We keep losing orders for belt conveyors and mixers in feed mills and gravel plants because we buy in the gearbox and wait months for it. I want our own: a foot-mounted, parallel-shaft gear reducer. It takes 75 kW from a 1,500 rpm motor and turns the machine at 130 rpm, give or take 5. Machines start loaded, so expect 1.8 times the rated torque for ten seconds. I want 10,000 hours at full load before gears or bearings wear out.

Both couplings sit on the same side, because the other side is a walkway. They already exist: the motor-side hub has a 42 mm bore and is 82 mm long, the machine-side hub 95 mm and 170 mm, both steel, keyed to DIN 6885, with no side pull. The box bolts to a flat bed with M20 anchors. Apart from the shaft ends it has to fit in 800 mm length, 400 mm width and 500 mm height, and filled with oil it must stay under 300 kg for the site hoists. The sheds are dusty and reach 30 °C; keep the oil under 95 °C. Full-load lines have cooling water at 20 °C and up to 6 bar on G3/8 hoses if you need it. The lines that run at 25 kW have none.

A fitter should be able to check the oil level from the walkway, look at the teeth and change a leaking shaft seal without opening the main casing. We'd build about 400 a year, and I'd like each one to cost us no more than €3,000.

The designer's answer:

**Getting 11 to 1 under half a metre**

1,500 rpm down to 130 is a ratio near 11.5. The input torque is 75,000 W / 157 rad/s = 477 N m. With 4 % lost on the way, the output carries about 5,200 N m, and 9,400 N m in a loaded start.

One gear pair would be the cheapest train. But even a 17-tooth pinion of module 3 is 52 mm across, and its wheel would be 52 × 11.35 = 590 mm, which is taller than the whole box may be. So I take two stages.

The tooth material decides the length. Through-hardened teeth would save a furnace cycle and grinding, but they bear roughly half the flank stress of carburized ones, so about a quarter of the load at the same size. Every gear would have to grow by the cube root of 4, about 1.6. My two centre distances of 140 and 200 mm would become some 540 mm together, and the last wheel about 510 mm across, over the height limit again. I carburize 20MnCr5 to 60 HRC.

The first stage has 22 and 69 teeth of module 3, the second 21 and 76 of module 4. That gives 11.35 to 1 and 132 rpm. The helix angles follow from the round centre distances: cos β = 3 × 91 / 280 gives 12.84°, and 4 × 97 / 400 gives 14.07°. With faces of 47 and 78 mm, each face is longer than one axial pitch, so a new tooth is always entering before the last one leaves. The tangential forces are 2 × 477 / 0.0677 = 14 kN and 2 × 1,496 / 0.0866 = 34.5 kN.

The pinions are cut on their shafts. Both gears on the intermediate shaft have the same hand, so their thrusts of 3.2 and 8.7 kN oppose each other and 5.5 kN is left. The 400 mm width lets the two wheels run side by side between one pair of bearings per shaft. They pass 3 mm apart, and each keeps 5 mm from the bearing bosses.

The wheels are shrunk on with 0.09 mm of interference, plus a key. On the 125 mm seat the pressure is about 34 MPa, and with friction of 0.14 the fit alone holds about 12 kN m, more than the starting peak. The peak needs 0.071 mm, which the tolerances must leave. Warming the wheel by 160 K opens its bore by 0.24 mm, enough to slide it on. It must not go above 180 °C, because the teeth are tempered at 190 °C. A 30 mm web in the output wheel, under a 78 mm rim, saves about 11 kg.

**A box that opens along its shafts**

A one-piece casing would be stiffer, with the gears going in from the side. But the output wheel is 321 mm across, and a hole for it would reach to within 179 mm of the input axis, while the middle bearing's bore extends to 202.5 mm. The hole would cut that bore away. So the casing splits, and all three axes lie in the horizontal joint. Raising the middle shaft would shorten the box, but the joint would miss an axis, and 800 mm leaves room to keep them level.

The halves could be welded from plate or cast. At 400 a year a pattern is soon spread over many boxes, and casting brings the bearing bosses, bolt bands, hooks and feet along with the walls, where a weldment pays for each by hand. The cost aim settles it: grey iron, sand cast, with walls of about 10 mm, drafted and filleted. After stress relief the joint and feet are milled. Then the halves are bolted together, and the dowel holes are reamed and the bearing seats bored through both. They stay a numbered pair. The joint gets liquid sealant, because a gasket would change the bores. Eight M14 bolts stand beside the bearings and four M12 bolts close the end flanges.

The helical thrust calls for taper roller bearings. I use the same size at both ends of each shaft (50, 70 and 120 mm bore), so each axis is bored to one diameter and its two covers share a flange pattern. That also serves the cost. The covers hold the cups endways, and ground shims under their flanges set 0.12 mm of end play. Closed covers face the walkway and the two open ones carry the lip seals. Those press in from outside onto a ledge, so a seal can be changed with its cover in place once the coupling and key are off and the oil is drained below the lip.

The output shaft has no teeth, so it is 42CrMo4, quenched and tempered. At its 95 mm end the keyway leaves an 86 mm circle, which sees 42 MPa of shear, or 75 MPa in a start. The input end's 37 mm circle sees 48 and 86 MPa. Even tripled at the keyway, that is below the 310 MPa or so at which both steels yield in shear.

**3 kW of heat, and two bearings that the oil barely reaches**

Splash does the oiling, because a pump would cost money and need its own drive. The oil stands 42 mm below the axes. Both wheels dip, but the input bearings' rollers barely touch it. An 8 × 8 mm gutter in the joint catches what runs down the walls and leads it through a slot in each input cover to the back of the cup.

I estimate that the walls shed 19 W/K. At 25 kW a 4 % loss is 1 kW, so the oil would settle 53 K above the shed. At 75 kW the loss is 3 kW, and the walls alone would need 158 K. A fan would have to more than double the walls' 19 W/K, and its benefit would fade as dust settles. I use the water instead: a bought finned tube of 30 W/K, screwed into the end wall and lying under the oil, 8 mm beside the output wheel.

The same wall takes a bought temperature switch, also under the oil and 90 mm from the cooler's axis. It opens at 91 °C, give or take 3 K, and has to be wired into the holding circuit of the motor's starter. Then a broken wire stops the motor too, and oil that has cooled doesn't start it again by itself.

A steel lid over a 64 × 208 mm window shows the teeth. It carries a breather, so that warm air does not push oil past the seals. The sight glass sits in the middle cover on the walkway side. Bearings, seals, O-rings, keys, fasteners, fittings, the cooler and the temperature switch are bought.

**Putting it together**

Wheels and bearings go onto the shafts warm, and the spacer slides on between them. The shafts are laid in the lower half, and backlash (0.22 mm) and tooth contact are checked. Dowels, sealant, upper half and bolts follow. Then each shaft's float is measured, its shims are ground, and covers and seals go on. Sight glass, drain plug, cooler, temperature switch, lid, breather and the end keys come last.

**What holds and what does not**

- Output speed: met, 132 rpm.
- Starting peak: met for shafts and keys. The wheels' shrink fits hold it alone, so the output key is worst, at 162 MPa rated and 292 MPa peak if the hub's fit carries nothing, against a yield of about 340 MPa for normalised C45. A snug hub is worth asking for, and so is its steel's grade, because its keyway bears the same pressure. The tooth roots, the bearings and the casing at the peak are still to be tested.
- 10,000 hours, gears: to be tested. I estimate a safety against pitting of 1.14 and 1.25, but only with ground flanks. We have no gear grinder, so the four toothed parts go out for it. Unground, the figure is about 0.8 at 75 kW.
- 10,000 hours, bearings: missed, by my estimate. The catalogue formula gives 18,600 h for the shortest-lived pair. Under full load, though, the side walls spread by up to 0.25 mm, and the added play cuts that to about 7,200 h on the intermediate shaft and 5,900 h on the input. Before release the side walls must be made stiffer, and their spread and the bearing lives worked out again until every shaft passes 10,000 h. The added iron has to stay within the 46 kg left under the mass limit. The model doesn't have the stiffer walls yet.
- Couplings, their side, M20 anchors and G3/8 hoses: met, with ends of 42 × 82 and 95 × 170 mm opposite the walkway, six 22 mm holes and two G3/8 ports. The bought cooler is ordered for 6 bar.
- Space: met, at 695 × 346 × 451 mm over cooler, feet and breather. The water hoses have 105 mm left.
- Mass: about 240 kg dry and 254 kg filled, an estimate to be weighed.
- Oil temperature in a 30 °C shed: about 83 °C at 25 kW without water and 87 °C at 75 kW with 4 litres of water a minute, to be tested. The 83 °C assumes a 4 % loss, but churning and seal drag don't fall with the load. That loss must be worked out before release: above 1.1 kW (19 W/K × 58 K), or 27.5 kW of load at 4 %, the switch may stop a box without water, and its walls would need more surface. If the water fails at 75 kW, the oil heads for 30 + 158 = 188 °C, so the temperature switch stops the motor between 88 and 94 °C. The whole box then warms by only about 0.8 K a minute, slowly enough for the switch to follow. As little as 1 K may lie between full load and the switch, so the test must also show that it leaves a box with water running. If not, the box needs a larger cooler.
- Oil level, teeth and seals without opening the casing: met.
- Dust: to be tested. A single lip would meet the grit with its sealing edge, so both shaft seals have a dust lip outside it, with grease packed between the two. The breather still needs a filter, because a cooling box draws air in.
- €3,000: not costed. Cast halves, splash oiling and one bearing size per shaft serve it; the outside grinding works against it. Quotes for castings, grinding and bought parts must settle price and delivery time.

Nothing in the train stops a load from driving it backward, so a sloping conveyor needs its own backstop.

design.py (build123d, millimetres) builds the pieces and their assembly, and ends with product, the parts list, where each made piece names the folder of its shop programs. Its other words: bodies: what moves as one, the first standing still; joins: how the copies of a body hold; joints: a tree, each at 0 in the pose drawn; couples: gears, screws, belts and cables; order: each copy with the way it comes from, and how far; show: about six seconds of the product at work; stands: false if it is held, hung or bolted down; mounted: what a wall, door or bench holds; yearly: how many are made in a year; spec: the ratings, loads, sizes and flows of such a product; fills: oil, gas, sand, potting or vacuum in a vessel, not drawn; tolerances: datums, sizes and fits that matter, by piece. Part 1 of 2:

FILE: design.py
"""Two-stage parallel-shaft helical gear reducer, size 200, ratio 11.35."""
import math
from collections import namedtuple
from functools import cache

from build123d import *


UP = (Align.CENTER, Align.CENTER, Align.MIN)
DOWN = (Align.CENTER, Align.CENTER, Align.MAX)

# Layout. The housings' origin is the middle of the input axis; all three axes lie in their joint.
SHAFT_HEIGHT = 215
STAGE_1, STAGE_2 = 140, 200
Y_IN, Y_MID, Y_OUT = 0, STAGE_1, STAGE_1 + STAGE_2

# Metric screws by diameter: pitch, across flats, head height, ISO 273 clearance hole, DIN 127 washer (outside, thick)
Screw = namedtuple("Screw", "pitch flats head hole washer_d washer_t")
METRIC = {6: Screw(1, 10, 4, 6.6, 11.8, 1.6), 8: Screw(1.25, 13, 5.3, 9, 14.8, 2), 10: Screw(1.5, 16, 6.4, 11, 18.1, 2.2),
          12: Screw(1.75, 18, 7.5, 13.5, 21.1, 2.5), 14: Screw(2, 21, 8.8, 15.5, 24.1, 3)}
PORT_PITCH = 1.5

# Both housings
SIDE, FACE = 118, 120  # half widths over the walls and over the milled cover faces
FRONT, BACK = -100, 534  # end walls
MIDDLE = (FRONT + BACK) / 2
OVERHANG, FLANGE_R, GUSSET_W = 30, 45, 36  # end flanges
WALL, CHEEK = 10, 69  # CHEEK: half the room between the bearing bosses
DRAFT, BLEND_R, EDGE_BREAK = 2, 3, 0.5
PAD_BEVEL, ANCHOR_BEVEL = 1, 1.5  # cast on, so that the milled cover faces and anchor seats end in no square edge
SPOT_D, SPOT_FACE = 26, 1.5  # under the joint's bolts and nuts
LONG_D, FLANGE_D, DOWEL_D, DOWEL_L = 14, 12, 10, 30
LONG_BOLTS = [(s * 97, y) for s in (1, -1) for y in (-70, 62, 228, 452)]
FLANGE_BOLTS = [(s * 43, y) for s in (1, -1) for y in (FRONT - 16, BACK + 16)]
JACK_L, JACK_SCREWS = 45, [(98, FRONT - 5), (-98, BACK + 5)]  # run down snug on the lower flange
DOWELS = [(-x, y) for x, y in JACK_SCREWS]

# Lower housing
LOWER_FLANGE, CORNER_R, COVE_R, TAPER = 20, 22, 16, 3  # TAPER: the side walls lean in toward the foot
FLOOR, BAND = 18, 46  # the sump's floor, and the depth of the band that the long bolts screw into
FOOT, FOOT_ROOT, FOOT_SLOPE, FOOT_R = 173, 39, 16, 22  # half width, height at the wall, degrees, corners
ANCHOR_X, ANCHOR_D, ANCHOR_H, ANCHOR_R = 149, 22, 37, 23  # for M20 anchor bolts
ANCHORS = [(s * ANCHOR_X, MIDDLE + k * 259) for s in (1, -1) for k in (-1, 0, 1)]
RELIEF_Y, RELIEF_L, RELIEF_H = 130, 176, 6  # between the soles
PAD_W, PAD_H, PAD_T = 138, 136, 4
HOOK_X, HOOK_T, HOOK_TIP, HOOK_H, HOOK_R = 82, 20, 16, 54, 8
DRAIN_D, DRAIN_SPOT, DRAIN_Z = 20, 30, FLOOR + 12 - SHAFT_HEIGHT
COOLER_X, COOLER_Z, COOLER_D, COOLER_PITCH = 50, -152, 60, 2  # the oil cooler's port in the back wall
COOLER_BOSS, COOLER_BOSS_H, COOLER_SPOT = 88, 10, 72
COOLER_Y = BACK + COOLER_BOSS_H - SPOT_FACE
SWITCH_D, SWITCH_X, SWITCH_Z = 14, -40, COOLER_Z  # the temperature switch's port, in the same wall
# A gutter in the joint catches the oil that runs down the nose and both cheeks, and leads it behind the input cups
GUTTER_W, GUTTER_DEPTH, GUTTER_R = 8, 8, 3.5
GUTTER_X, GUTTER_Y, DUCT_X, DUCT_Y = CHEEK + 7, FRONT + WALL - 7, 107, -53
GUTTER = [(0, GUTTER_Y), (GUTTER_X, GUTTER_Y), (GUTTER_X, DUCT_Y), (DUCT_X, DUCT_Y), (DUCT_X, DUCT_Y + 10)]

# Upper housing
UPPER_FLANGE, LEDGE = 18, 73  # under the short and under the long bolts
NOSE, NOSE_R, CROWN_R, TAIL_R, SHOULDER_R = (70, 20), 167, 1050, 190, 42  # arcs of the dome
RECESS_X, RECESS_R, EDGE_R = 81, 10, 8
RECESSES = ((FRONT - 30, -35), (35, 90), (194, 253), (420, BACK + 30))
LEDGE_ENDS = (-86, 469)
RIB_T, RIB_DRAFT, EYE_D, EYE_SINK, EYES = 24, 1.2, 18, 1, ((-70, 141), (494, 146))
RIBS = (((-96, 20), (-87, 169), (55, 184.5)), ((528, 10), (514, 170), (365, 186)))  # foot, corner, run-out
NOTCH_X, NOTCH_R, NOTCH_DEPTH = 72, 12, 5  # for a pry bar
SEAT_H = 202

# Inspection lid and fittings
LID_W, LID_L, LID_T, LID_R, LID_Y, LID_SCREW_D = 100, 248, 4, 2, 210, 6
LID_SCREWS = [(s * 41.5, k * 76) for s in (1, -1) for k in (-1.5, -0.5, 0.5, 1.5)]
WINDOW = (64, 208, 12)
GASKET_T, GASKET_SET = 1.5, 1.25  # as cut and as squeezed
BREATHER_D, SIGHT_D, SIGHT_DROP = 20, 14, 42
RING_W, RING_T, COOLER_RING_W, COOLER_RING_T = 2, 1.5, 4, 2.5  # DIN 7603 copper ring under each fitting
# The breather's boss, welded in from below: its closed floor keeps thrown oil out, and air and fresh oil pass by the cross hole
BOSS_D, BOSS_L, BOSS_SPIGOT, BOSS_PLAY, BOSS_THREAD, BOSS_FLOOR, VENT_D = 36, 28, 28, 0.3, 16, 3, 10
VENT_Z = BOSS_FLOOR + VENT_D / 2 - 0.5 - BOSS_L
# The oil cooler: a finned tube in the sump, through which water runs out and back; its ports are G3/8
COOLER_L, COOLER_TUBE, COOLER_HEAD, COOLER_THREAD = 520, 28, 20, 18
FIN_D, FIN_T, FIN_PITCH, FINS = 56, 0.5, 4, 120
WATER_D, WATER_PITCH, WATER_DEPTH, WATER_PORTS = 16.66, 1.337, 13, (14, -14)

# Taper roller bearings, ISO 355: bore, outside, width in all, of the cone, of the cup
Bearing = namedtuple("Bearing", "name bore od width cone cup")
BEARING_IN = Bearing(33210, 50, 90, 32, 32, 24.5)  # 114 kN
BEARING_MID = Bearing(33214, 70, 125, 41, 41, 32)  # 201 kN
BEARING_OUT = Bearing(32024, 120, 180, 38, 38, 29)  # 242 kN
RACE_ANGLE, ROLLER_SHARE = 16, 0.47  # ROLLER_SHARE: of the bearing's section
CUP_X = 108.5  # the cups' backs
JOURNAL_FIT, WHEEL_FIT, END_PLAY = 0.02, 0.09, 0.12  # the end play is set cold, 0.10 to 0.15

# Gears: normal module, teeth, helix (+ is right-handed), ends of the teeth along x
# The teeth are carburized to 60 HRC. A gear grinder outside the shop then takes 0.15 off each flank, to ISO 1328 grade 6 and Rz 3, and crowns the pinions' by 0.02.
Gear = namedtuple("Gear", "module teeth helix start end")
MODULE_1, TEETH_1, MODULE_2, TEETH_2 = 3, (22, 69), 4, (21, 76)
HELIX_1 = math.degrees(math.acos(MODULE_1 * sum(TEETH_1) / (2 * STAGE_1)))
HELIX_2 = math.degrees(math.acos(MODULE_2 * sum(TEETH_2) / (2 * STAGE_2)))
HUB_1_D, HUB_1 = 100, (17, CUP_X - BEARING_MID.width)  # the hub and the second pinion fill the room between the cones
PINION_1, WHEEL_1 = Gear(MODULE_1, TEETH_1[0], HELIX_1, 14, 67), Gear(MODULE_1, TEETH_1[1], -HELIX_1, HUB_1[0], 64)
PINION_2, WHEEL_2 = Gear(MODULE_2, TEETH_2[0], -HELIX_2, -HUB_1[1], HUB_1[0]), Gear(MODULE_2, TEETH_2[1], HELIX_2, -64, 14)
PRESSURE_ANGLE, BACKLASH = 20, 0.11  # each gear's share
HUB_2_D, HUB_2, RIM_2_D, WEB_2 = 170, (WHEEL_2.start, 47), 265, 30  # the hub is long enough for its fit to carry the torque
WEB_HOLE_D, WEB_HOLES = 24, [(0, s * (HUB_2_D + RIM_2_D) / 4) for s in (1, -1)]  # for lifting and pulling the wheel

# Covers: axis, bearing, flange, screw circle, screw, crown (diameter, height), flat toward the neighbour
Cover = namedtuple("Cover", "y bearing od circle screw crown crown_h flat")
COVER_IN = Cover(Y_IN, BEARING_IN, 134, 108, 10, 86, 8, 61)
COVER_MID = Cover(Y_MID, BEARING_MID, 170, 146, 10, 120, 4, -78)
COVER_OUT = Cover(Y_OUT, BEARING_OUT, 228, 202, 12, 158, 8, None)
COVERS = (COVER_IN, COVER_MID, COVER_OUT)
COVER_T, CROWN_SLOPE = 10, 0.5
# The shims are fitted rings: each shaft's float is measured over 1.5 mm blanks, and its two rings are ground alike, 0.6 to 1.4, to leave END_PLAY
SHIM_BLANK, SHIM_T = 1.5, 1
SCREW_ANGLES = (76, 30, 330, 270, 210, 150)  # the top screw stands out of step with the others
PULLER_ANGLES, PULLER_D = (50, 238), 8  # tapped holes for drawing the cover
SPIGOT_L = FACE + SHIM_T - CUP_X - END_PLAY / 2
SPIGOT_WALL, SPIGOT_PLAY = 7, 0.06
OIL_SLOT_W, OIL_SLOT_DEPTH = 16, 2.5  # across the input covers' spigots, where the gutter ends
CORD, GROOVE_W, GROOVE_DEPTH, GROOVE_Z, BORE_LEAD = 3, 4, 2.35, -6, 2.5  # O-ring, and its lead-in in the bore
Seal = namedtuple("Seal", "bore od width")  # DIN 3760
SEAL_IN, SEAL_OUT = Seal(48, 62, 8), Seal(110, 130, 12)  # the tracks are smaller than the journals, so the cones pass clear of them
SEAL_Z, SEAL_LEDGE, SEAL_LEAD = 16, 3, 0.7  # the seals go in from outside: their air side, the ledge that they sit on, their lead-in

# Shafts and their DIN 6885 keys. The ends are to DIN 748, each with a square shoulder for the coupling's hub
Key = namedtuple("Key", "width height length depth hub_depth x shaft_d")
INPUT_D, INPUT_L, INPUT_FIT, NECK_IN = 42, 82, 0.01, -143  # k6
OUTPUT_D, OUTPUT_L, OUTPUT_FIT, NECK_OUT = 95, 170, 0.025, -151  # m6
SEAT_1, SEAT_2 = 75, 125  # under the wheels
KEY_IN = Key(12, 8, 70, 5, 3.3, NECK_IN - INPUT_L / 2, INPUT_D)
KEY_OUT = Key(25, 14, 160, 9, 5.4, NECK_OUT - OUTPUT_L / 2, OUTPUT_D)
KEY_1 = Key(20, 12, 45, 7.5, 4.9, (sum(HUB_1) - 1) / 2, SEAT_1)
KEY_2 = Key(32, 18, 100, 11, 7.4, sum(HUB_2) / 2, SEAT_2)
# DIN 332 D centre holes, for drawing a hub on and holding it with an end plate: thread, core, mouth, depths of thread and hole
Centre = namedtuple("Centre", "d core mouth thread depth")
CENTRE_IN, CENTRE_OUT = Centre(16, 14, 23, 36, 45), Centre(24, 21, 34, 50, 63)
CHAMFER, WHEEL_EDGE, ROOT_R, KEYWAY_R, CENTRE_D = 1, 1.5, 1, 0.5, 8
SPACER_PLAY, KEY_FIT = 0.2, 0.03  # the shafts' keyways are P9, and grip their keys


def pitch_d(g):
    return g.module * g.teeth / math.cos(math.radians(g.helix))


def tip_d(g):
    return pitch_d(g) + 2 * g.module


def twist(g, x):
    """Degrees by which the teeth have wound on at x."""
    return math.degrees((x - g.start) * math.tan(math.radians(g.helix)) * 2 / pitch_d(g))


def cone_x(b):
    """Where a bearing's cone meets its shoulder."""
    return CUP_X - b.width


# Each shaft as its first x, then its steps: diameter, x at which it ends, depth and length of the lead-in at its start
Step = namedtuple("Step", "d end lead", defaults=[(CHAMFER, CHAMFER)])
JOURNAL_IN, JOURNAL_MID, JOURNAL_OUT = (c.bearing.bore + JOURNAL_FIT for c in COVERS)
SHAFT_END, TRACK_END, COLLAR_IN, COLLAR_OUT = CUP_X + 0.5, -112, 58, 134
INPUT_SHAFT = (NECK_IN - INPUT_L, [Step(INPUT_D + INPUT_FIT, NECK_IN), Step(SEAL_IN.bore, TRACK_END, (0.8, 2.2)),
                                   Step(JOURNAL_IN, -cone_x(BEARING_IN), ((JOURNAL_IN - SEAL_IN.bore) / 2, 3)), Step(COLLAR_IN, PINION_1.start),
                                   Step(tip_d(PINION_1), PINION_1.end), Step(COLLAR_IN, cone_x(BEARING_IN)), Step(JOURNAL_IN, SHAFT_END)])
MID_SHAFT = (-SHAFT_END, [Step(JOURNAL_MID, PINION_2.start), Step(tip_d(PINION_2), PINION_2.end), Step(SEAT_1 + WHEEL_FIT, HUB_1[1] - 1), Step(JOURNAL_MID, SHAFT_END)])
OUTPUT_SHAFT = (NECK_OUT - OUTPUT_L, [Step(OUTPUT_D + OUTPUT_FIT, NECK_OUT), Step(SEAL_OUT.bore, TRACK_END, (2, 5.5)), Step(JOURNAL_OUT, HUB_2[0] + 1),
                                      Step(SEAT_2 + WHEEL_FIT, HUB_2[1]), Step(COLLAR_OUT, cone_x(BEARING_OUT)), Step(JOURNAL_OUT, SHAFT_END)])
# The spacer: bore, outside, length
SPACER_OUT = (BEARING_OUT.bore + SPACER_PLAY, COLLAR_OUT, cone_x(BEARING_OUT) + HUB_2[0])


def polar(r, angle):
    return r * math.cos(math.radians(angle)), r * math.sin(math.radians(angle))


def on_circle(c, angles=SCREW_ANGLES):
    return [polar(c.circle / 2, a) for a in angles]


def cover_seat(c, side):
    """A cover's milled face on the housing, z outward. The far covers are turned over."""
    return Plane((side * FACE, c.y, 0), x_dir=(0, 1, 0), z_dir=(side, 0, 0)).location


def thread_depth(d):
    """How deep a blind hole in iron is tapped, and how deep it is drilled."""
    return 2 * d + 2, 2 * d + 2 + 3 * METRIC[d].pitch


# ---------------------------------------------------------------- housings

BOTH_ENDS = (Location(), Pos(0, FRONT + BACK) * Rot(Z=180))  # the back end repeats the front


def block(x0, x1, y0, y1, z0, z1, radius, draft=0):
    """An upright block with round corners, which narrows upward by draft."""
    with BuildPart(mode=Mode.PRIVATE) as part:
        with BuildSketch(Plane.XY.offset(z0)):
            with Locations(((x0 + x1) / 2, (y0 + y1) / 2)):
                RectangleRounded(abs(x1 - x0), abs(y1 - y0), radius)
        extrude(amount=z1 - z0, taper=draft)
    return part.part


def fin(points, x, thick, radius=0, draft=0):
    """A rib about the plane x, with a (y, z) outline whose second corner is rounded; it thins upward by draft."""
    with BuildPart(mode=Mode.PRIVATE) as part:
        with BuildSketch(Plane.YZ.offset(x)) as outline:
            Polygon(*points, align=None)
            if radius:
                fillet(outline.vertices().sort_by_distance((*points[1], 0))[0], radius)
        extrude(amount=thick / 2, both=True)
        for s in (1, -1) if draft else ():
            split(bisect_by=Plane((x + s * thick / 2, 0, 0), z_dir=(s, 0, math.tan(math.radians(draft)))), keep=Keep.BOTTOM)
    return part.part


def rings(x0, x1):
    """Discs of the covers' size on the three axes, from x0 to x1."""
    with BuildPart(mode=Mode.PRIVATE) as part:
        with BuildSketch(Plane.YZ.offset(x0)):
            for c in COVERS:
                with Locations((c.y, 0)):
                    Circle(c.od / 2)
        extrude(amount=x1 - x0)
    return part.part


def cover_pads(stock=0):
    """The pads under the covers, from side to side; the bevel of their rims runs on through the stock."""
    with BuildPart(mode=Mode.PRIVATE) as part:
        for c in COVERS:
            half = [(FACE + stock, 0), (FACE + stock, c.od / 2 - stock), (FACE - PAD_BEVEL, c.od / 2 + PAD_BEVEL)]
            with BuildSketch(Plane((0, c.y, 0))):
                Polygon(*half, *[(-x, r) for x, r in half[::-1]], align=None)
            revolve(axis=Axis((0, c.y, 0), (1, 0, 0)))
    return part.part


@cache
def tapped_hole(d):
    with BuildPart(mode=Mode.PRIVATE) as hole:
        Cylinder(d / 2, thread_depth(d)[0], align=DOWN)
        Cylinder((d - METRIC[d].pitch) / 2, thread_depth(d)[1], align=DOWN)
    return hole.part


@cache
def bores():
    """What is cut with the halves bolted together: dowel holes, bearing bores and cover threads."""
    with BuildPart(mode=Mode.PRIVATE) as cuts:
        for c in COVERS:
            with Locations(cover_seat(c, 1), cover_seat(c, -1)):
                Cylinder(c.bearing.od / 2, FACE - CHEEK + 2, align=DOWN)
                Cone(c.bearing.od / 2, c.bearing.od / 2 + CHAMFER, BORE_LEAD, align=DOWN)
                with Locations(*on_circle(c)):
                    add(tapped_hole(c.screw))
        with Locations(*DOWELS):
            Cylinder(DOWEL_D / 2, 2 * LOWER_FLANGE + 2)
    return cuts.part


def tub(y0, y1, z0, z1, radius, inset=0):
    """A length of the lower housing, whose sides lean in from the joint."""
    lean = math.tan(math.radians(TAPER))
    with BuildPart(mode=Mode.PRIVATE) as part:
        with BuildSketch(Plane.XZ.offset(-y1)):
            Polygon(*[(s * (SIDE - inset + z * lean), z) for s, z in ((1, z0), (1, z1), (-1, z1), (-1, z0))], align=None)
        extrude(amount=y1 - y0)
        fillet([e for e in part.edges() if z0 + 1 < e.center().Z < z1 - 1], radius)
    return part.part


def foot_plan():
    """The outline of the foot rails, with draft toward their tips."""
    half, knee = (BACK - FRONT) / 2 + 1.5, HOOK_X
    quarter = [(knee, half), (FOOT, half - (FOOT - knee) * math.tan(math.radians(DRAFT)))]
    side = quarter + [(x, -y) for x, y in quarter[::-1]]
    with BuildSketch(Plane((0, MIDDLE, -SHAFT_HEIGHT)), mode=Mode.PRIVATE) as plan:
        Polygon(*side, *[(-x, -y) for x, y in side], align=None)
        fillet([v for v in plan.vertices() if abs(v.X) > SIDE], FOOT_R)
    return plan.sketch


def anchor_boss(stock=0):
    """Round at the rail's tip, and splayed toward the wall; its bevel runs on through the stock."""
    height = ANCHOR_H - ANCHOR_BEVEL
    with BuildPart(mode=Mode.PRIVATE) as boss:
        with BuildSketch(Plane.XY.offset(height - SHAFT_HEIGHT)):
            with BuildLine():
                nose = CenterArc((0, 0), ANCHOR_R, -78, 156)
                Polyline(nose @ 1, nose @ 1 + (nose % 1) * 46, nose @ 0 - (nose % 0) * 46, nose @ 0)
            make_face()
        extrude(amount=height - 2 * RELIEF_H, dir=(0, 0, -1), taper=-DRAFT)
        extrude(boss.faces().sort_by(Axis.Z)[-1], ANCHOR_BEVEL + stock, taper=45)
    return boss.part


def reliefs():
    """The shallow arches between the soles, drafted toward the middle."""
    with BuildPart(mode=Mode.PRIVATE) as arches:
        for s in (1, -1):
            with BuildSketch(Plane((s * (FOOT + 1), MIDDLE, -SHAFT_HEIGHT - RELIEF_H), x_dir=(0, 1, 0), z_dir=(-s, 0, 0))):
                with GridLocations(2 * RELIEF_Y, 0, 2, 1):
                    RectangleRounded(RELIEF_L, 4 * RELIEF_H, RELIEF_H - 1)
            extrude(amount=FOOT + 1, taper=1)
    return arches.part


def hooks():
    """Two tapered lifting hooks, blended into the flange above them."""
    side = [(HOOK_T, -1), (HOOK_T, -LOWER_FLANGE), (HOOK_T / 2, -LOWER_FLANGE), (HOOK_TIP / 2, -HOOK_H)]
    with BuildPart(mode=Mode.PRIVATE) as pair:
        with BuildSketch(*[Plane((s * HOOK_X, FRONT + 3, 0), x_dir=(1, 0, 0), z_dir=(0, -1, 0)) for s in (1, -1)]) as front:
            Polygon(*side, *[(-x, z) for x, z in side[::-1]], align=None)
            fillet([v for v in front.vertices() if abs(v.X) < HOOK_T], BLEND_R + 1)
        extrude(amount=OVERHANG + 3)
        add(tub(FRONT - OVERHANG + 1, BACK, -HOOK_H - 1, 0, FLANGE_R, 1), mode=Mode.INTERSECT)
        with BuildSketch(Plane.YZ):
            with Locations((FRONT - HOOK_R - 1, -HOOK_H)):
                SlotCenterToCenter(2 * HOOK_R, 2 * HOOK_R, rotation=90)
        extrude(amount=SIDE, both=True, mode=Mode.SUBTRACT)
    return pair.part


@cache
def lower_outside():
    sole, rise = -SHAFT_HEIGHT, math.tan(math.radians(FOOT_SLOPE))
    with BuildPart(mode=Mode.PRIVATE) as foot:  # a sloping skirt round the walls, trimmed to the rails
        waist, reach = SIDE + (sole + FOOT_ROOT) * math.tan(math.radians(TAPER)), 80
        add(block(-waist - reach, waist + reach, FRONT - reach, BACK + reach, sole, sole + FOOT_ROOT - reach * rise, CORNER_R + reach))
        extrude(foot.faces().sort_by(Axis.Z)[-1], (reach + 5) * rise, taper=90 - FOOT_SLOPE)
        add(tub(FRONT, BACK, sole + 1, 0, CORNER_R))
        fillet(foot.edges(Select.NEW), COVE_R)
        extrude(foot_plan(), SHAFT_HEIGHT, dir=(0, 0, 1), mode=Mode.INTERSECT)
        fillet([e for e in foot.edges(Select.NEW) if e.bounding_box().min.Z > sole + 1], BLEND_R)
    with BuildPart(mode=Mode.PRIVATE) as end:  # name pad, gusset and lifting hooks
        with BuildSketch(Plane.XZ.offset(-FRONT - 1)) as pad:
            with Locations((0, sole + PAD_H)):
                Trapezoid(PAD_W, PAD_H, 90 - TAPER, rotation=180, align=(Align.CENTER, Align.MIN))
            fillet(pad.vertices().group_by(Axis.Y)[-1], 15)
        extrude(amount=PAD_T + 1)
        fillet([e for e in end.edges().group_by(Axis.Y)[0] if e.center().Z > sole + 1], 2)
        add(fin([(FRONT + 1, -1), (FRONT - 22, -1), (FRONT + 1, -76)], 0, GUSSET_W))
        add(hooks())
    with BuildPart(mode=Mode.PRIVATE) as body:
        add([foot.part, tub(FRONT - OVERHANG, BACK + OVERHANG, -LOWER_FLANGE, 0, FLANGE_R), cover_pads()])
        with Locations(*[Location((x, y, 0), 0 if x > 0 else 180) for x, y in ANCHORS]):
            add(anchor_boss())
        with Locations(*BOTH_ENDS):
            add(end.part)
        fillet([e for e in body.edges(Select.NEW) if abs(e.center().X) < GUSSET_W and PAD_H + sole + 1 < e.center().Z < -LOWER_FLANGE - 1], BLEND_R)
        with BuildSketch(Plane((COOLER_X, BACK - WALL / 2, COOLER_Z), z_dir=(0, 1, 0))):
            Circle(COOLER_BOSS / 2)
        extrude(amount=COOLER_BOSS_H + WALL / 2, taper=5)
        split(bisect_by=Plane.XY, keep=Keep.BOTTOM)
        add(reliefs(), mode=Mode.SUBTRACT)
    return body.part


@cache
def lower_inside():
    """The sump, less the bearing bosses and the bands between them."""
    with BuildPart(mode=Mode.PRIVATE) as room:
        add(tub(FRONT + WALL, BACK - WALL, FLOOR - SHAFT_HEIGHT, 1, CORNER_R - WALL, WALL + 1))
        fillet(room.edges().group_by(Axis.Z)[0], WALL)
        bands = [block(s * CHEEK, s * FACE, FRONT - 5, BACK + 5, -BAND, 2, 1) for s in (1, -1)]
        add([rings(CHEEK, FACE), rings(-FACE, -CHEEK), *bands], mode=Mode.SUBTRACT)
        fillet([e for e in room.edges(Select.NEW) if e.center().Z < 0], BLEND_R + 1)
    return room.part


def gutter_legs():
    """The straight lengths of both gutters, each as x0, x1, y0, y1."""
    r = GUTTER_W / 2
    return [(s * (xa - r), s * (xb + r), ya - r, yb + r) for s in (1, -1) for (xa, ya), (xb, yb) in zip(GUTTER, GUTTER[1:])]


def make_lower_housing():
    with BuildPart() as housing:
        add(lower_outside())
        add([lower_inside(), bores(), *[block(*leg, -GUTTER_DEPTH, 1, GUTTER_R) for leg in gutter_legs()]], mode=Mode.SUBTRACT)
        with Locations(*LONG_BOLTS):
            add(tapped_hole(LONG_D), mode=Mode.SUBTRACT)
        with Locations(*[Location((x, y, -LOWER_FLANGE), (180, 0, 0)) for x, y in FLANGE_BOLTS]):
            CounterBoreHole(METRIC[FLANGE_D].hole / 2, SPOT_D / 2, SPOT_FACE, LOWER_FLANGE)
        with Locations(*[(x, y, ANCHOR_H - SHAFT_HEIGHT) for x, y in ANCHORS]):
            CounterSinkHole(ANCHOR_D / 2, ANCHOR_D / 2 + EDGE_BREAK, ANCHOR_H, 90)
        with Locations(Location((0, BACK + PAD_T, DRAIN_Z), (-90, 0, 0))):  # drain
            CounterBoreHole(DRAIN_D / 2, DRAIN_SPOT / 2, SPOT_FACE, PAD_T + 2 * WALL)
        with Locations(Location((SWITCH_X, BACK + PAD_T, SWITCH_Z), (-90, 0, 0))):  # temperature switch
            CounterBoreHole(SWITCH_D / 2, DRAIN_SPOT / 2, SPOT_FACE, PAD_T + 2 * WALL)
        with Locations(Location((COOLER_X, BACK + COOLER_BOSS_H, COOLER_Z), (-90, 0, 0))):
            CounterBoreHole(COOLER_D / 2, COOLER_SPOT / 2, SPOT_FACE, COOLER_BOSS_H + 2 * WALL)
    return housing.part


def dome(inset=0):
    """The upper housing's rounded body: three tangent arcs, drafted sides and round shoulders."""
    nose, tail = Vector(NOSE), Vector(Y_OUT, 0)
    a, b, span = CROWN_R - NOSE_R, CROWN_R - TAIL_R, tail - nose
    turn = math.degrees(math.acos((a * a + span.length ** 2 - b * b) / (2 * a * span.length)))
    crown = nose + span.normalized().rotate(Axis.Z, -turn) * a
    start, end = (crown + (p - crown).normalized() * (CROWN_R - inset) for p in (nose, tail))
    front, back, under = nose - (NOSE_R - inset, 0), tail + (TAIL_R - inset, 0), -2 * SHOULDER_R
    with BuildPart(mode=Mode.PRIVATE) as body:
        with BuildSketch(Plane.YZ):
            with BuildLine():
                RadiusArc(front, start, NOSE_R - inset)
                RadiusArc(start, end, CROWN_R - inset)
                RadiusArc(end, back, TAIL_R - inset)
                Polyline(back, (back.X, under), (front.X, under), front)
            make_face()
        extrude(amount=FACE + 5, both=True)
        for s in (1, -1):
            split(bisect_by=Plane((s * (SIDE - inset), 0, 0), z_dir=(s, 0, math.tan(math.radians(DRAFT)))), keep=Keep.BOTTOM)
        fillet([e for e in body.edges() if abs(e.center().X) > CHEEK and e.center().Z > under + 1], SHOULDER_R - inset)
        split(bisect_by=Plane.XY)
    return body.part


def lid_seat(top):
    return block(-LID_W / 2 - 1, LID_W / 2 + 1, LID_Y - LID_L / 2 - 1, LID_Y + LID_L / 2 + 1, SEAT_H - 25, top, 4, DRAFT)


def lifting_rib(foot, corner, run_out):
    with BuildPart(mode=Mode.PRIVATE) as rib:
        add(fin([foot, corner, run_out, (run_out[0], foot[1])], 0, RIB_T, 18, RIB_DRAFT))
        fillet([e for e in rib.edges() if abs(e.center().X) > BLEND_R and e.center().Z > foot[1] + 1 and abs(e.center().Y - run_out[0]) > 1], BLEND_R)
    return rib.part


def eye_mouths(side):
    """Where the countersinks of the eyes start: level with the rib's drafted flank at their lowest point."""
    return [(side * (RIB_T / 2 - (z - EYE_D / 2 - EYE_SINK) * math.tan(math.radians(RIB_DRAFT))), y, z) for y, z in EYES]


@cache
def upper_outside():
    with BuildPart(mode=Mode.PRIVATE) as flange:
        add(block(-SIDE, SIDE, FRONT - OVERHANG, BACK + OVERHANG, 0, UPPER_FLANGE, FLANGE_R, DRAFT))
        fillet(flange.edges().group_by(Axis.Z)[-1], 2)
        with Locations(*BOTH_ENDS):
            with Locations(*[(x, FRONT - OVERHANG + NOTCH_DEPTH - NOTCH_R, -1) for x in (NOTCH_X, -NOTCH_X)]):
                Cone(NOTCH_R, NOTCH_R + 1, UPPER_FLANGE + 2, align=UP, mode=Mode.SUBTRACT)
            add(fin([(FRONT + 8, 1), (FRONT + 8, 42), (FRONT - OVERHANG + 2, UPPER_FLANGE - 1), (FRONT - OVERHANG + 2, 1)], 0, GUSSET_W + 4, draft=2 * DRAFT))
    with BuildPart(mode=Mode.PRIVATE) as ledges:
        add(block(-SIDE, SIDE, *LEDGE_ENDS, 0, LEDGE, 16, DRAFT))
        fillet(ledges.edges().group_by(Axis.Z)[-1], 2)
    with BuildPart(mode=Mode.PRIVATE) as body:
        add(dome())
        add([lifting_rib(*rib) for rib in RIBS])
        fillet(body.edges(Select.NEW), 5)
        add(lid_seat(SEAT_H))
        fillet(body.edges(Select.NEW), BLEND_R - 0.5)
        add([block(s * RECESS_X, s * (SIDE + 30), y0, y1, LEDGE if FRONT < y0 < y1 < BACK else -1, SEAT_H + 10, RECESS_R, -1)
             for s in (1, -1) for y0, y1 in RECESSES], mode=Mode.SUBTRACT)
        fillet([e for e in body.edges(Select.NEW) if e.bounding_box().size.Z > 0.1 or e.center().Z > LEDGE + 1], EDGE_R)
        add([ledges.part, cover_pads()])
        add(flange.part)
        fillet([e for e in body.edges(Select.NEW) if abs(e.center().X) < RECESS_X and abs(e.center().Z - UPPER_FLANGE) < 0.1], BLEND_R)
        split(bisect_by=Plane.XY)
    return body.part


@cache
def upper_inside():
    """The room under the dome and the window above it, less the bearing bosses and the walls of the recesses."""
    with BuildPart(mode=Mode.PRIVATE) as room:
        add(dome(WALL))
        walls = [block(s * CHEEK, s * (SIDE + 30), y0 - WALL - 2, y1 + WALL + 2, -1, SEAT_H, RECESS_R + WALL) for s in (1, -1) for y0, y1 in RECESSES]
        add([rings(CHEEK, FACE), rings(-FACE, -CHEEK), *walls, lid_seat(SEAT_H)], mode=Mode.SUBTRACT)  # the seat goes on inside, so that its threads stay blind
        fillet([e for e in room.edges(Select.NEW) if e.center().Z > 1], BLEND_R + 1)
        add(block(-GUTTER_X - 1, GUTTER_X + 1, GUTTER_Y - 1, DUCT_Y + GUTTER_W / 2, 0, 16, 14, 38))  # a bevel sheds the walls' oil into the gutter
        with BuildSketch(Plane((0, LID_Y, LEDGE))):
            RectangleRounded(*WINDOW)
        extrude(amount=SEAT_H - LEDGE + 1)
    return room.part


def make_upper_housing():
    with BuildPart() as housing:
        add(upper_outside())
        add([upper_inside(), bores()], mode=Mode.SUBTRACT)
        for places, z, d in ((LONG_BOLTS, LEDGE, LONG_D), (FLANGE_BOLTS, UPPER_FLANGE, FLANGE_D)):
            with Locations(*[(x, y, z) for x, y in places]):
                CounterBoreHole(METRIC[d].hole / 2, SPOT_D / 2, SPOT_FACE, z)
        with Locations(*JACK_SCREWS):
            Cylinder(FLANGE_D / 2, UPPER_FLANGE, align=UP, mode=Mode.SUBTRACT)
        with Locations(*[(x, LID_Y + y, SEAT_H) for x, y in LID_SCREWS]):
            add(tapped_hole(LID_SCREW_D), mode=Mode.SUBTRACT)
        with Locations(*[Location(at, (0, s * 90, 0)) for s in (1, -1) for at in eye_mouths(s)]):
            CounterSinkHole(EYE_D / 2, EYE_D / 2 + EYE_SINK, RIB_T, 90)
    return housing.part


# ---------------------------------------------------------------- shafts and gears; each lies along its own z

def cut_teeth(g):
    """The gaps between a helical gear's involute teeth. At the gear's start a tooth stands on +x."""
    r, angle = pitch_d(g) / 2, math.atan(math.tan(math.radians(PRESSURE_ANGLE)) / math.cos(math.radians(g.helix)))
    base, root, tip = r * math.cos(angle), r - 1.25 * g.module, r + g.module + 0.5
    gap = 180 / g.teeth

    def half_tooth(radius):
        roll = math.acos(min(base / radius, 1))
        return math.degrees(math.pi / 2 / g.teeth - BACKLASH / 2 / r + math.tan(angle) - angle - math.tan(roll) + roll)

    low = max(base, root + 0.2 * g.module)  # below it the root is rounded
    flank = [(q, gap - half_tooth(q)) for q in (low + (tip - low) * (k / 6) ** 1.5 for k in range(7))]
    with BuildSketch(mode=Mode.PRIVATE) as section:
        with BuildLine():
            left, right = (Spline([polar(q, s * a) for q, a in flank]) for s in (1, -1))
            Spline(left @ 0, (root, 0), right @ 0, tangents=(-(left % 0), (0, -1), right % 0))
            Line(left @ 1, right @ 1)
        make_face()
    levels = [g.start - 0.5 + (g.end - g.start + 1) * k / 3 for k in range(4)]
    one = loft([Pos(Z=z) * Rot(Z=gap + twist(g, z)) * section.sketch.face() for z in levels], mode=Mode.PRIVATE)
    add([one.rotate(Axis.Z, 2 * gap * k) for k in range(g.teeth)], mode=Mode.SUBTRACT)


def shaft_outline(start, steps):
    """Half a stepped shaft as (radius, z), with lead-ins and chamfers on its edges and radii in its corners."""
    radii, ends = [0, *(s.d / 2 for s in steps), 0], [start, *(s.end for s in steps)]
    points, roots = [(0, start)], []
    for step, before, after, begin in zip(steps, radii, radii[2:], ends):
        r, (depth, length) = step.d / 2, step.lead
        points += [(r - depth, begin), (r, begin + length)] if r > before else [(r, begin)]
        points += [(r, step.end - CHAMFER), (r - CHAMFER, step.end)] if r > after else [(r, step.end)]
        roots += [(r, z) for z, other in ((begin, before), (step.end, after)) if other - r > ROOT_R + CHAMFER]
    with BuildSketch(mode=Mode.PRIVATE) as outline:
        Polygon(*dict.fromkeys((round(r, 6), z) for r, z in points), (0, ends[-1]), align=None)
        fillet([outline.vertices().sort_by_distance(root)[0] for root in roots], ROOT_R)
    return outline.sketch


def cone_depth(mouth):
    """Of a 60 degree centre."""
    return mouth * math.cos(math.radians(30))


def make_shaft(shaft, keys, pinion=None, centre=None):
    start, steps = shaft
    drive_end = Location((0, 0, start), (180, 0, 0))
    with BuildPart() as part:
        revolve(Plane.XZ * shaft_outline(start, steps), Axis.Z)
        for place, mouth in ((Pos(Z=steps[-1].end), CENTRE_D), (drive_end, centre.mouth if centre else CENTRE_D)):
            with Locations(place):
                Cone(0, mouth / 2, cone_depth(mouth), align=DOWN, mode=Mode.SUBTRACT)
        if centre:
            with Locations(drive_end):
                Hole(centre.d / 2, centre.thread)
                Hole(centre.core / 2, centre.depth)
        for key in keys:
            with BuildPart(mode=Mode.SUBTRACT) as keyway:
                with BuildSketch(Plane(key_seat(key))):
                    SlotOverall(key.length, key.width - KEY_FIT)
                extrude(amount=key.height)
                fillet(keyway.edges().group_by(Axis.X)[0], KEYWAY_R)
        if pinion:
            cut_teeth(pinion)
    return part.part


def key_seat(key):
    """The floor of a keyway on its shaft."""
    return Plane((key.shaft_d / 2 - key.depth, 0, key.x), x_dir=(0, 0, 1), z_dir=(1, 0, 0)).location


def make_input_shaft():
    return make_shaft(INPUT_SHAFT, [KEY_IN], PINION_1, CENTRE_IN)


def make_intermediate_shaft():
    return make_shaft(MID_SHAFT, [KEY_1], PINION_2)


def make_output_shaft():
    return make_shaft(OUTPUT_SHAFT, [KEY_OUT, KEY_2], centre=CENTRE_OUT)


def first_wheel_outline():
    r, hub, tip, g = SEAT_1 / 2, HUB_1_D / 2, tip_d(WHEEL_1) / 2, WHEEL_1
    with BuildSketch(mode=Mode.PRIVATE) as outline:
        Polygon((r, g.start), (tip, g.start), (tip, g.end), (hub + HUB_1[1] - g.end, g.end), (hub, HUB_1[1]), (r, HUB_1[1]), align=None)
        chamfer(outline.vertices().group_by(Axis.X)[0] + outline.vertices().group_by(Axis.X)[-1], WHEEL_EDGE)
    return outline.sketch


def output_wheel_outline():
    g, depth = WHEEL_2, (WHEEL_2.end - WHEEL_2.start - WEB_2) / 2
    with BuildSketch(mode=Mode.PRIVATE) as outline:
        Polygon((SEAT_2 / 2, g.start), (tip_d(g) / 2, g.start), (tip_d(g) / 2, g.end), (HUB_2_D / 2, g.end), (HUB_2_D / 2, HUB_2[1]), (SEAT_2 / 2, HUB_2[1]), align=None)
        chamfer(outline.vertices().sort_by_distance((HUB_2_D / 2, g.end))[1:], WHEEL_EDGE)
        for z, turn in ((g.start, 0), (g.end, 180)):  # recesses between hub and rim
            with Locations(((HUB_2_D + RIM_2_D) / 4, z)):
                Trapezoid((RIM_2_D - HUB_2_D) / 2, depth, 80, rotation=turn, align=(Align.CENTER, Align.MIN), mode=Mode.SUBTRACT)
        fillet([v for v in outline.vertices() if g.start + 3 < v.Y < g.end - 3], 6)
    return outline.sketch


def make_wheel(outline, g, key, holes=()):
    with BuildPart() as wheel:
        revolve(Plane.XZ * outline, Axis.Z)
        with BuildSketch(Plane.XY.offset(key.x)):
            RectangleRounded(key.shaft_d / 2 + key.hub_depth, key.width, KEYWAY_R, align=(Align.MIN, Align.CENTER))
        extrude(amount=key.length, both=True, mode=Mode.SUBTRACT)
        if holes:
            with Locations(*holes):
                Hole(WEB_HOLE_D / 2)
        cut_teeth(g)
    return wheel.part


def make_first_wheel():
    return make_wheel(first_wheel_outline(), WHEEL_1, KEY_1)


def make_output_wheel():
    return make_wheel(output_wheel_outline(), WHEEL_2, KEY_2, WEB_HOLES)


def make_spacer(size):
    bore, od, length = size
    with BuildPart() as spacer:
        with BuildSketch(Plane.XZ) as section:
            with Locations((bore / 2, 0)):
                Rectangle((od - bore) / 2, length, align=(Align.MIN, Align.MIN))
            chamfer(section.vertices().group_by(Axis.X)[0], CHAMFER)
            chamfer(section.vertices().group_by(Axis.X)[-1], CHAMFER / 2)
        revolve(axis=Axis.Z)
    return spacer.part


# ---------------------------------------------------------------- covers, shims and lid

def cover_roof(c, seal=None):
    """The roof of the room inside a cover's spigot, as (radius, z) from its rim inward."""
    rim, crown = c.bearing.od / 2 - SPIGOT_WALL - 1, c.crown / 2
    if seal:
        return [(rim, 0), (0, 0)]
    if rim > crown:  # the room is wider than the crown, so its roof steps down under the flange
        return [(rim, 0), (crown - c.crown_h, 0), (crown - 2 * c.crown_h, c.crown_h), (0, c.crown_h)]
    return [(rim, c.crown_h), (0, c.crown_h)]


def seal_seat(c, seal):
    """From the crown inward, as (radius, z): lead-in, seat and ledge."""
    r, floor = seal.od / 2, SEAL_Z - seal.width
    return [(r + SEAL_LEAD, COVER_T + c.crown_h), (r, SEAL_Z), (r, floor), (r - SEAL_LEDGE, floor), (r - SEAL_LEDGE, -1)]


def cover_outline(c, seal=None):
    """Half a cover as (radius, z): z = 0 is the flange's seat, the spigot points down. The inside is."""
    spigot, top, roof = (c.bearing.od - SPIGOT_PLAY) / 2, COVER_T + c.crown_h, cover_roof(c, seal)
    with BuildSketch(mode=Mode.PRIVATE) as outline:
        Polygon(*roof[::-1], (c.bearing.od / 2 - SPIGOT_WALL, -SPIGOT_L), (spigot, -SPIGOT_L), (spigot, 0), (c.od / 2, 0), (c.od / 2, COVER_T),
                (c.crown / 2, COVER_T), (c.crown / 2 - CROWN_SLOPE * c.crown_h, top), (0, top), align=None)
        fillet([outline.vertices().sort_by_distance(p)[0] for p in roof[:-1]], BLEND_R)
        chamfer([outline.vertices().sort_by_distance(p)[0] for p in ((spigot, -SPIGOT_L), (c.od / 2, COVER_T))], CHAMFER)
        with Locations((spigot, GROOVE_Z)):
            Rectangle(2 * GROOVE_DEPTH, GROOVE_W, mode=Mode.SUBTRACT)
        if seal:
            Polygon((0, -1), *seal_seat(c, seal)[::-1], (0, top), align=None, mode=Mode.SUBTRACT)
    return outline.sketch


def make_cover(c, seal=None, sight=False):
    with BuildPart() as cover:
        revolve(Plane.XZ * cover_outline(c, seal), Axis.Z)
        with Locations(*on_circle(c)):
            Hole(METRIC[c.screw].hole / 2)
        with Locations(*on_circle(c, PULLER_ANGLES)):
            Hole(PULLER_D / 2)
        if c.flat:
            with Locations((c.flat + math.copysign(10, c.flat), 0)):
                Box(20, c.od, 4 * COVER_T, mode=Mode.SUBTRACT)
        if c == COVER_IN:
            with Locations((-c.bearing.od / 2, 0, -SPIGOT_L)):
                Box(3 * SPIGOT_WALL, OIL_SLOT_W, 2 * OIL_SLOT_DEPTH, mode=Mode.SUBTRACT)
        if sight:
            with Locations((0, -SIGHT_DROP)):
                Hole(SIGHT_D / 2)
    return cover.part


def make_shim(c):
    with BuildPart() as shim:
        with BuildSketch():
            Circle(c.od / 2)
            Circle(c.bearing.od / 2 + 0.5, mode=Mode.SUBTRACT)
            with Locations(*on_circle(c)):
                Circle(METRIC[c.screw].hole / 2, mode=Mode.SUBTRACT)
            with Locations(*on_circle(c, PULLER_ANGLES)):  # the puller screws bear on the housing
                Circle(METRIC[PULLER_D].hole / 2, mode=Mode.SUBTRACT)
            if c.flat:
                with Locations((c.flat + math.copysign(10, c.flat), 0)):
                    Rectangle(20, c.od, mode=Mode.SUBTRACT)
        extrude(amount=SHIM_T)
    return shim.part


def lid_plate(thick, opening):
    with BuildPart() as plate:
        with BuildSketch():
            RectangleRounded(LID_W, LID_L, LID_R)
            with Locations(*LID_SCREWS):
                Circle(METRIC[LID_SCREW_D].hole / 2, mode=Mode.SUBTRACT)
            add(opening, mode=Mode.SUBTRACT)
        extrude(amount=thick)
    return plate.part


def make_lid():
    return lid_plate(LID_T, Circle(BOSS_SPIGOT / 2))


def make_breather_boss():  # z = 0 is the lid's underside
    with BuildPart() as boss:
        Cylinder(BOSS_D / 2, BOSS_L, align=DOWN)
        Cylinder((BOSS_SPIGOT - BOSS_PLAY) / 2, LID_T, align=UP)
        with Locations((0, 0, LID_T)):
            Hole(BREATHER_D / 2, BOSS_THREAD)
            Hole((BREATHER_D - PORT_PITCH) / 2, LID_T + BOSS_L - BOSS_FLOOR)
        with Locations(Location((0, 0, VENT_Z), (0, 90, 0))):
            Hole(VENT_D / 2)
    return boss.part


def make_lid_gasket():
    return lid_plate(GASKET_T, RectangleRounded(*WINDOW))


# ---------------------------------------------------------------- bought parts

def turned(*points):
    """A round solid from its outline of (radius, z)."""
    with BuildPart(mode=Mode.PRIVATE) as part:
        with BuildSketch(Plane.XZ):
            Polygon(*points, align=None)
        revolve(axis=Axis.Z)
    return part.part


def hexagon(flats, height):
    r, corner = flats / 2, 0.06 * flats
    with BuildPart(mode=Mode.PRIVATE) as head:
        with BuildSketch():
            RegularPolygon(r, 6, major_radius=False)
        extrude(amount=height)
        add(turned((0, 0), (1.2 * r, 0), (1.2 * r, height - corner), (0.97 * r, height), (0, height)), mode=Mode.INTERSECT)
    return head.part


def make_screw(d, length):  # ISO 4017
    with BuildPart() as screw:
        Cylinder(d / 2, length, align=DOWN)
        chamfer(screw.edges().sort_by(Axis.Z)[0], 0.6)
        add(hexagon(METRIC[d].flats, METRIC[d].head))
    return screw.part


def make_nut(d):  # ISO 4032
    with BuildPart() as nut:
        add(hexagon(METRIC[d].flats, 0.9 * d))
        Hole(d / 2)
    return nut.part


def make_spring_washer(d):  # DIN 127 B, pressed flat
    size = METRIC[d]
    with BuildPart() as washer:
        Cylinder(size.washer_d / 2, size.washer_t, align=UP)
        Hole(d / 2 + 0.1)
        with Locations(Location((size.washer_d / 2, 0, size.washer_t / 2), (30, 0, 0))):
            Box(size.washer_d / 2 + 2, 0.6, 4 * size.washer_t, mode=Mode.SUBTRACT)
    return washer.part


def make_dowel():  # ISO 2338
    with BuildPart() as dowel:
        Cylinder(DOWEL_D / 2, DOWEL_L, align=UP)
        chamfer(dowel.edges().filter_by(GeomType.CIRCLE), 1)
    return dowel.part


def make_key(key):  # DIN 6885 A
    with BuildPart() as part:
        with BuildSketch():
            SlotOverall(key.length, key.width)
        extrude(amount=key.height)
        chamfer(part.edges().group_by(Axis.Z)[0] + part.edges().group_by(Axis.Z)[-1], 0.6)
    return part.part


def race(b):
    """Where a bearing's cones meet on its axis, the distance from there to the middle of a roller, and the rollers' lean."""
    k, angle = ROLLER_SHARE * (b.od - b.bore) / (b.od + b.bore), math.radians(RACE_ANGLE)
    lean = angle - math.atan(k * math.sin(angle) / (1 + k * math.cos(angle)))
    reach = (b.bore + b.od) / 4 / math.sin(lean)
    return b.width - 0.53 * b.cone - reach * math.cos(lean), reach, lean


def make_cup(b):
    apex, slope = race(b)[0], math.tan(math.radians(RACE_ANGLE))
    return turned((0.04 - apex * slope, 0), (b.od / 2 - 1.5, 0), (b.od / 2, 1.5), (b.od / 2, b.cup), (0.04 + (b.cup - apex) * slope, b.cup))


def make_cone(b):  # the inner ring and its rollers, without the cage
    apex, reach, lean = race(b)
    half, long = math.radians(RACE_ANGLE) - lean, 0.68 * b.cone
    roller, low, high = 2 * reach * math.tan(half), b.width - 0.87 * b.cone, b.width - 0.19 * b.cone
    r0, r1 = ((z - apex) * math.tan(lean - half) + 0.05 for z in (low, high))
    rollers = round(0.85 * math.pi * (b.bore + b.od) / 2 / roller)
    with BuildPart() as cone:
        add(turned((b.bore / 2, b.width - b.cone), (r0 + 0.12 * roller, b.width - b.cone), (r0 + 0.12 * roller, low), (r0, low), (r1, high),
                   (r1 + 0.35 * roller, high), (r1 + 0.35 * roller, b.width), (b.bore / 2 + 1.5, b.width), (b.bore / 2, b.width - 1.5)))
        with Locations(*[Rot(Z=360 * k / rollers) * Pos(Z=apex) * Rot(Y=math.degrees(lean)) * Pos(Z=reach) for k in range(rollers)]):
            Cone((reach - long / 2) * math.tan(half), (reach + long / 2) * math.tan(half), long)
    return cone.part


def make_seal(s):  # air side on z = 0
    r, h, w = s.bore / 2, (s.od - s.bore) / 2, s.width
    case = [(0.93, 0), (1, 0.1), (1, 0.9), (0.93, 1), (0.76, 1), (0.72, 0.95), (0.72, 0.28)]
    lip = [(0.3, 0.28), (0.25, 0.42), (0.38, 0.56), (0.38, 0.88), (0.23, 0.95), (0, 0.72), (0.205, 0.28),
           (0, 0.06), (0.05, 0.02), (0.22, 0.14), (0.25, 0)]  # the second row is the dust lip
    return turned(*[(r + a * h, b * w) for a, b in case], *[(r + a * w, b * w) for a, b in lip])


def o_ring_bore(c):
    return c.bearing.od - 5


def make_o_ring(c):
    with BuildPart() as ring:
        Torus((o_ring_bore(c) + CORD) / 2, CORD / 2)
    return ring.part


def make_drain_plug():  # DIN 910
    with BuildPart() as plug:
        add(turned((0, -14), (DRAIN_D / 2 - 1, -14), (DRAIN_D / 2, -13), (DRAIN_D / 2, 0), (12.5, 0), (12.5, 4), (0, 4)))
        with Locations((0, 0, 4)):
            add(hexagon(19, 8))
    return plug.part


def make_temperature_switch():  # without its cable
    r = SWITCH_D / 2
    with BuildPart() as switch:
        add(turned((0, -30), (5, -30), (5, -14), (r - 1, -14), (r, -13), (r, 1), (6, 1), (6, 16), (0, 16)))
        add(hexagon(19, 7))
    return switch.part


def make_sealing_ring(d, width=RING_W, thick=RING_T):  # DIN 7603
    return turned((d / 2 + 0.1, 0), (d / 2 + width, 0), (d / 2 + width, thick), (d / 2 + 0.1, thick))


def make_oil_cooler():  # its collar bears on z = 0
    r, tube, collar, end = COOLER_D / 2, COOLER_TUBE / 2, COOLER_D / 2 + COOLER_RING_W, -COOLER_THREAD - COOLER_RING_T
    fins = [(q, 10 - COOLER_L + k * FIN_PITCH + z) for k in range(FINS) for q, z in ((tube, 0), (FIN_D / 2, 0), (FIN_D / 2, FIN_T), (tube, FIN_T))]
    with BuildPart(mode=Mode.PRIVATE) as water:  # a strip parts the way out from the way back
        add(turned((0, 3 - COOLER_L), (tube - 1.5, 3 - COOLER_L), (tube - 1.5, end + 5), (24, end + 5), (24, 3), (0, 3)))
        with Locations((0, 0, 3)):
            Box(2 * r, 1, COOLER_L - 15, align=DOWN, mode=Mode.SUBTRACT)
    with BuildPart() as cooler:
        add(turned((0, -COOLER_L), (tube, -COOLER_L), *fins, (tube, end), (r - 1, end), (r, end + 1), (r, 0), (collar, 0), (collar, 6), (0, 6)))
        add(hexagon(55, COOLER_HEAD))
        add(water.part, mode=Mode.SUBTRACT)
        with Locations(*[(0, y, COOLER_HEAD) for y in WATER_PORTS]):
            CounterBoreHole(7, WATER_D / 2, WATER_DEPTH, COOLER_HEAD)
    return cooler.part


def make_breather_stem():
    with BuildPart() as stem:
        add(hexagon(24, 8))
        add(turned((0, -12), (BREATHER_D / 2, -12), (BREATHER_D / 2, 0), (14, 0), (14, 2), (10, 2), (10, 25), (0, 25)))
        with Locations((0, 0, 22)):  # air passage
            Cylinder(6, 40, align=DOWN, mode=Mode.SUBTRACT)
        with Locations((0, 0, 19)):
            Cylinder(2.5, 30, rotation=(90, 0, 0), mode=Mode.SUBTRACT)
    return stem.part


def make_breather_cap():
    with BuildPart() as cap:
        with BuildSketch(Plane.XZ) as section:
            Polygon((0, 25), (17, 25), (17, 15), (22, 15), (22, 25.5), (11, 27), (0, 27), align=None)
            fillet(section.vertices().sort_by_distance((17, 25))[0], 4)
            fillet(section.vertices().sort_by_distance((22, 25.5))[0], 6)
            fillet(section.vertices().sort_by_distance((22, 15))[0], 4.5)
        revolve(axis=Axis.Z)
    return cap.part

def make_sight_glass():
    with BuildPart() as body:
        add(turned((0, -11), (SIGHT_D / 2, -11), (SIGHT_D / 2, 0), (10, 0), (10, 1), (0, 1)))
        add(hexagon(17, 5))
        with Locations((0, 0, 5)):
            CounterBoreHole(4.5, 6, 3)
    return body.part


def make_sight_window():
    return turned((0, 2), (6, 2), (6, 4), (0, 4))


# ---------------------------------------------------------------- assembly

def meshing(pinion, turn, wheel):
    """How far a wheel is turned so that it meshes with its pinion, which is turned by turn."""
    return 180 + (180 - (turn + twist(pinion, wheel.start)) * pinion.teeth) % 360 / wheel.teeth


def shaft_place(y, turn):
    return JOINT * Plane((0, y, 0), x_dir=(0, 1, 0), z_dir=(1, 0, 0)).location * Rot(Z=turn)


JOINT, OVER = Pos(Z=SHAFT_HEIGHT), Rot(X=180)
TURN_IN = 90  # the key is on top
TURN_MID = meshing(PINION_1, TURN_IN, WHEEL_1)
TURN_OUT = meshing(PINION_2, TURN_MID, WHEEL_2)
NEAR, FAR = 1, -1  # the input leaves on the far side


def cover_place(c, side):
    return JOINT * cover_seat(c, side) * Pos(Z=SHIM_T)


def bearing_places(c):
    return [JOINT * cover_seat(c, s) * Pos(Z=CUP_X - FACE) * OVER for s in (NEAR, FAR)]


def washer_places(d):
    return [cover_place(c, s) * Pos(x, y, COVER_T) for c in COVERS if c.screw == d for s in (NEAR, FAR) for x, y in on_circle(c)]


def on_washers(places, d):
    return [p * Pos(Z=METRIC[d].washer_t) for p in places]


if __name__ == "__main__":
    at_in, at_mid, at_out = shaft_place(Y_IN, TURN_IN), shaft_place(Y_MID, TURN_MID), shaft_place(Y_OUT, TURN_OUT)
    at_lid = JOINT * Pos(0, LID_Y, SEAT_H + GASKET_SET)
    at_sight = cover_place(COVER_MID, NEAR) * Pos(0, -SIGHT_DROP, COVER_T + COVER_MID.crown_h)
    at_drain = JOINT * Pos(0, BACK + PAD_T - SPOT_FACE, DRAIN_Z) * Rot(X=-90)
    at_switch = JOINT * Pos(SWITCH_X, BACK + PAD_T - SPOT_FACE, SWITCH_Z) * Rot(X=-90)
    at_cooler = JOINT * Pos(COOLER_X, COOLER_Y, COOLER_Z) * Rot(X=-90)
    at_long = [JOINT * Pos(x, y, LEDGE - SPOT_FACE) * Rot(Z=25) for x, y in LONG_BOLTS]
    at_nuts = [JOINT * Pos(x, y, SPOT_FACE - LOWER_FLANGE) * OVER for x, y in FLANGE_BOLTS]

    def copies(places, piece):
        return [place * piece for place in places]

    def both_sides(c, z, piece):
        return copies([cover_place(c, s) * Pos(Z=z) for s in (NEAR, FAR)], piece)

    assembly = Compound(children=[
        JOINT * make_lower_housing(),  # Lower housing-1
        JOINT * make_upper_housing(),  # Upper housing-1
        at_in * make_input_shaft(),  # Input shaft-1
        at_mid * make_intermediate_shaft(),  # Intermediate shaft-1
        at_out * make_output_shaft(),  # Output shaft-1
        at_mid * make_first_wheel(),  # First wheel-1
        at_out * make_output_wheel(),  # Output wheel-1
        at_out * Pos(Z=-cone_x(BEARING_OUT)) * make_spacer(SPACER_OUT),  # Output spacer-1
        cover_place(COVER_IN, NEAR) * make_cover(COVER_IN),  # Input cover-1
        cover_place(COVER_IN, FAR) * make_cover(COVER_IN, SEAL_IN),  # Input seal cover-1
        cover_place(COVER_MID, NEAR) * make_cover(COVER_MID, sight=True),  # Oil level cover-1
        cover_place(COVER_MID, FAR) * make_cover(COVER_MID),  # Intermediate cover-1
        cover_place(COVER_OUT, NEAR) * make_cover(COVER_OUT),  # Output cover-1
        cover_place(COVER_OUT, FAR) * make_cover(COVER_OUT, SEAL_OUT),  # Output seal cover-1
        *both_sides(COVER_IN, -SHIM_T, make_shim(COVER_IN)),  # Input shim
        *both_sides(COVER_MID, -SHIM_T, make_shim(COVER_MID)),  # Intermediate shim
        *both_sides(COVER_OUT, -SHIM_T, make_shim(COVER_OUT)),  # Output shim
        at_lid * make_lid(),  # Lid-1
        at_lid * make_breather_boss(),  # Breather boss-1
        at_lid * Pos(Z=-(GASKET_T + GASKET_SET) / 2) * make_lid_gasket(),  # Lid gasket-1
        *copies(bearing_places(COVER_IN), make_cup(BEARING_IN)),  # Input bearing cup
        *copies(bearing_places(COVER_IN), make_cone(BEARING_IN)),  # Input bearing cone
        *copies(bearing_places(COVER_MID), make_cup(BEARING_MID)),  # Intermediate bearing cup
        *copies(bearing_places(COVER_MID), make_cone(BEARING_MID)),  # Intermediate bearing cone
        *copies(bearing_places(COVER_OUT), make_cup(BEARING_OUT)),  # Output bearing cup
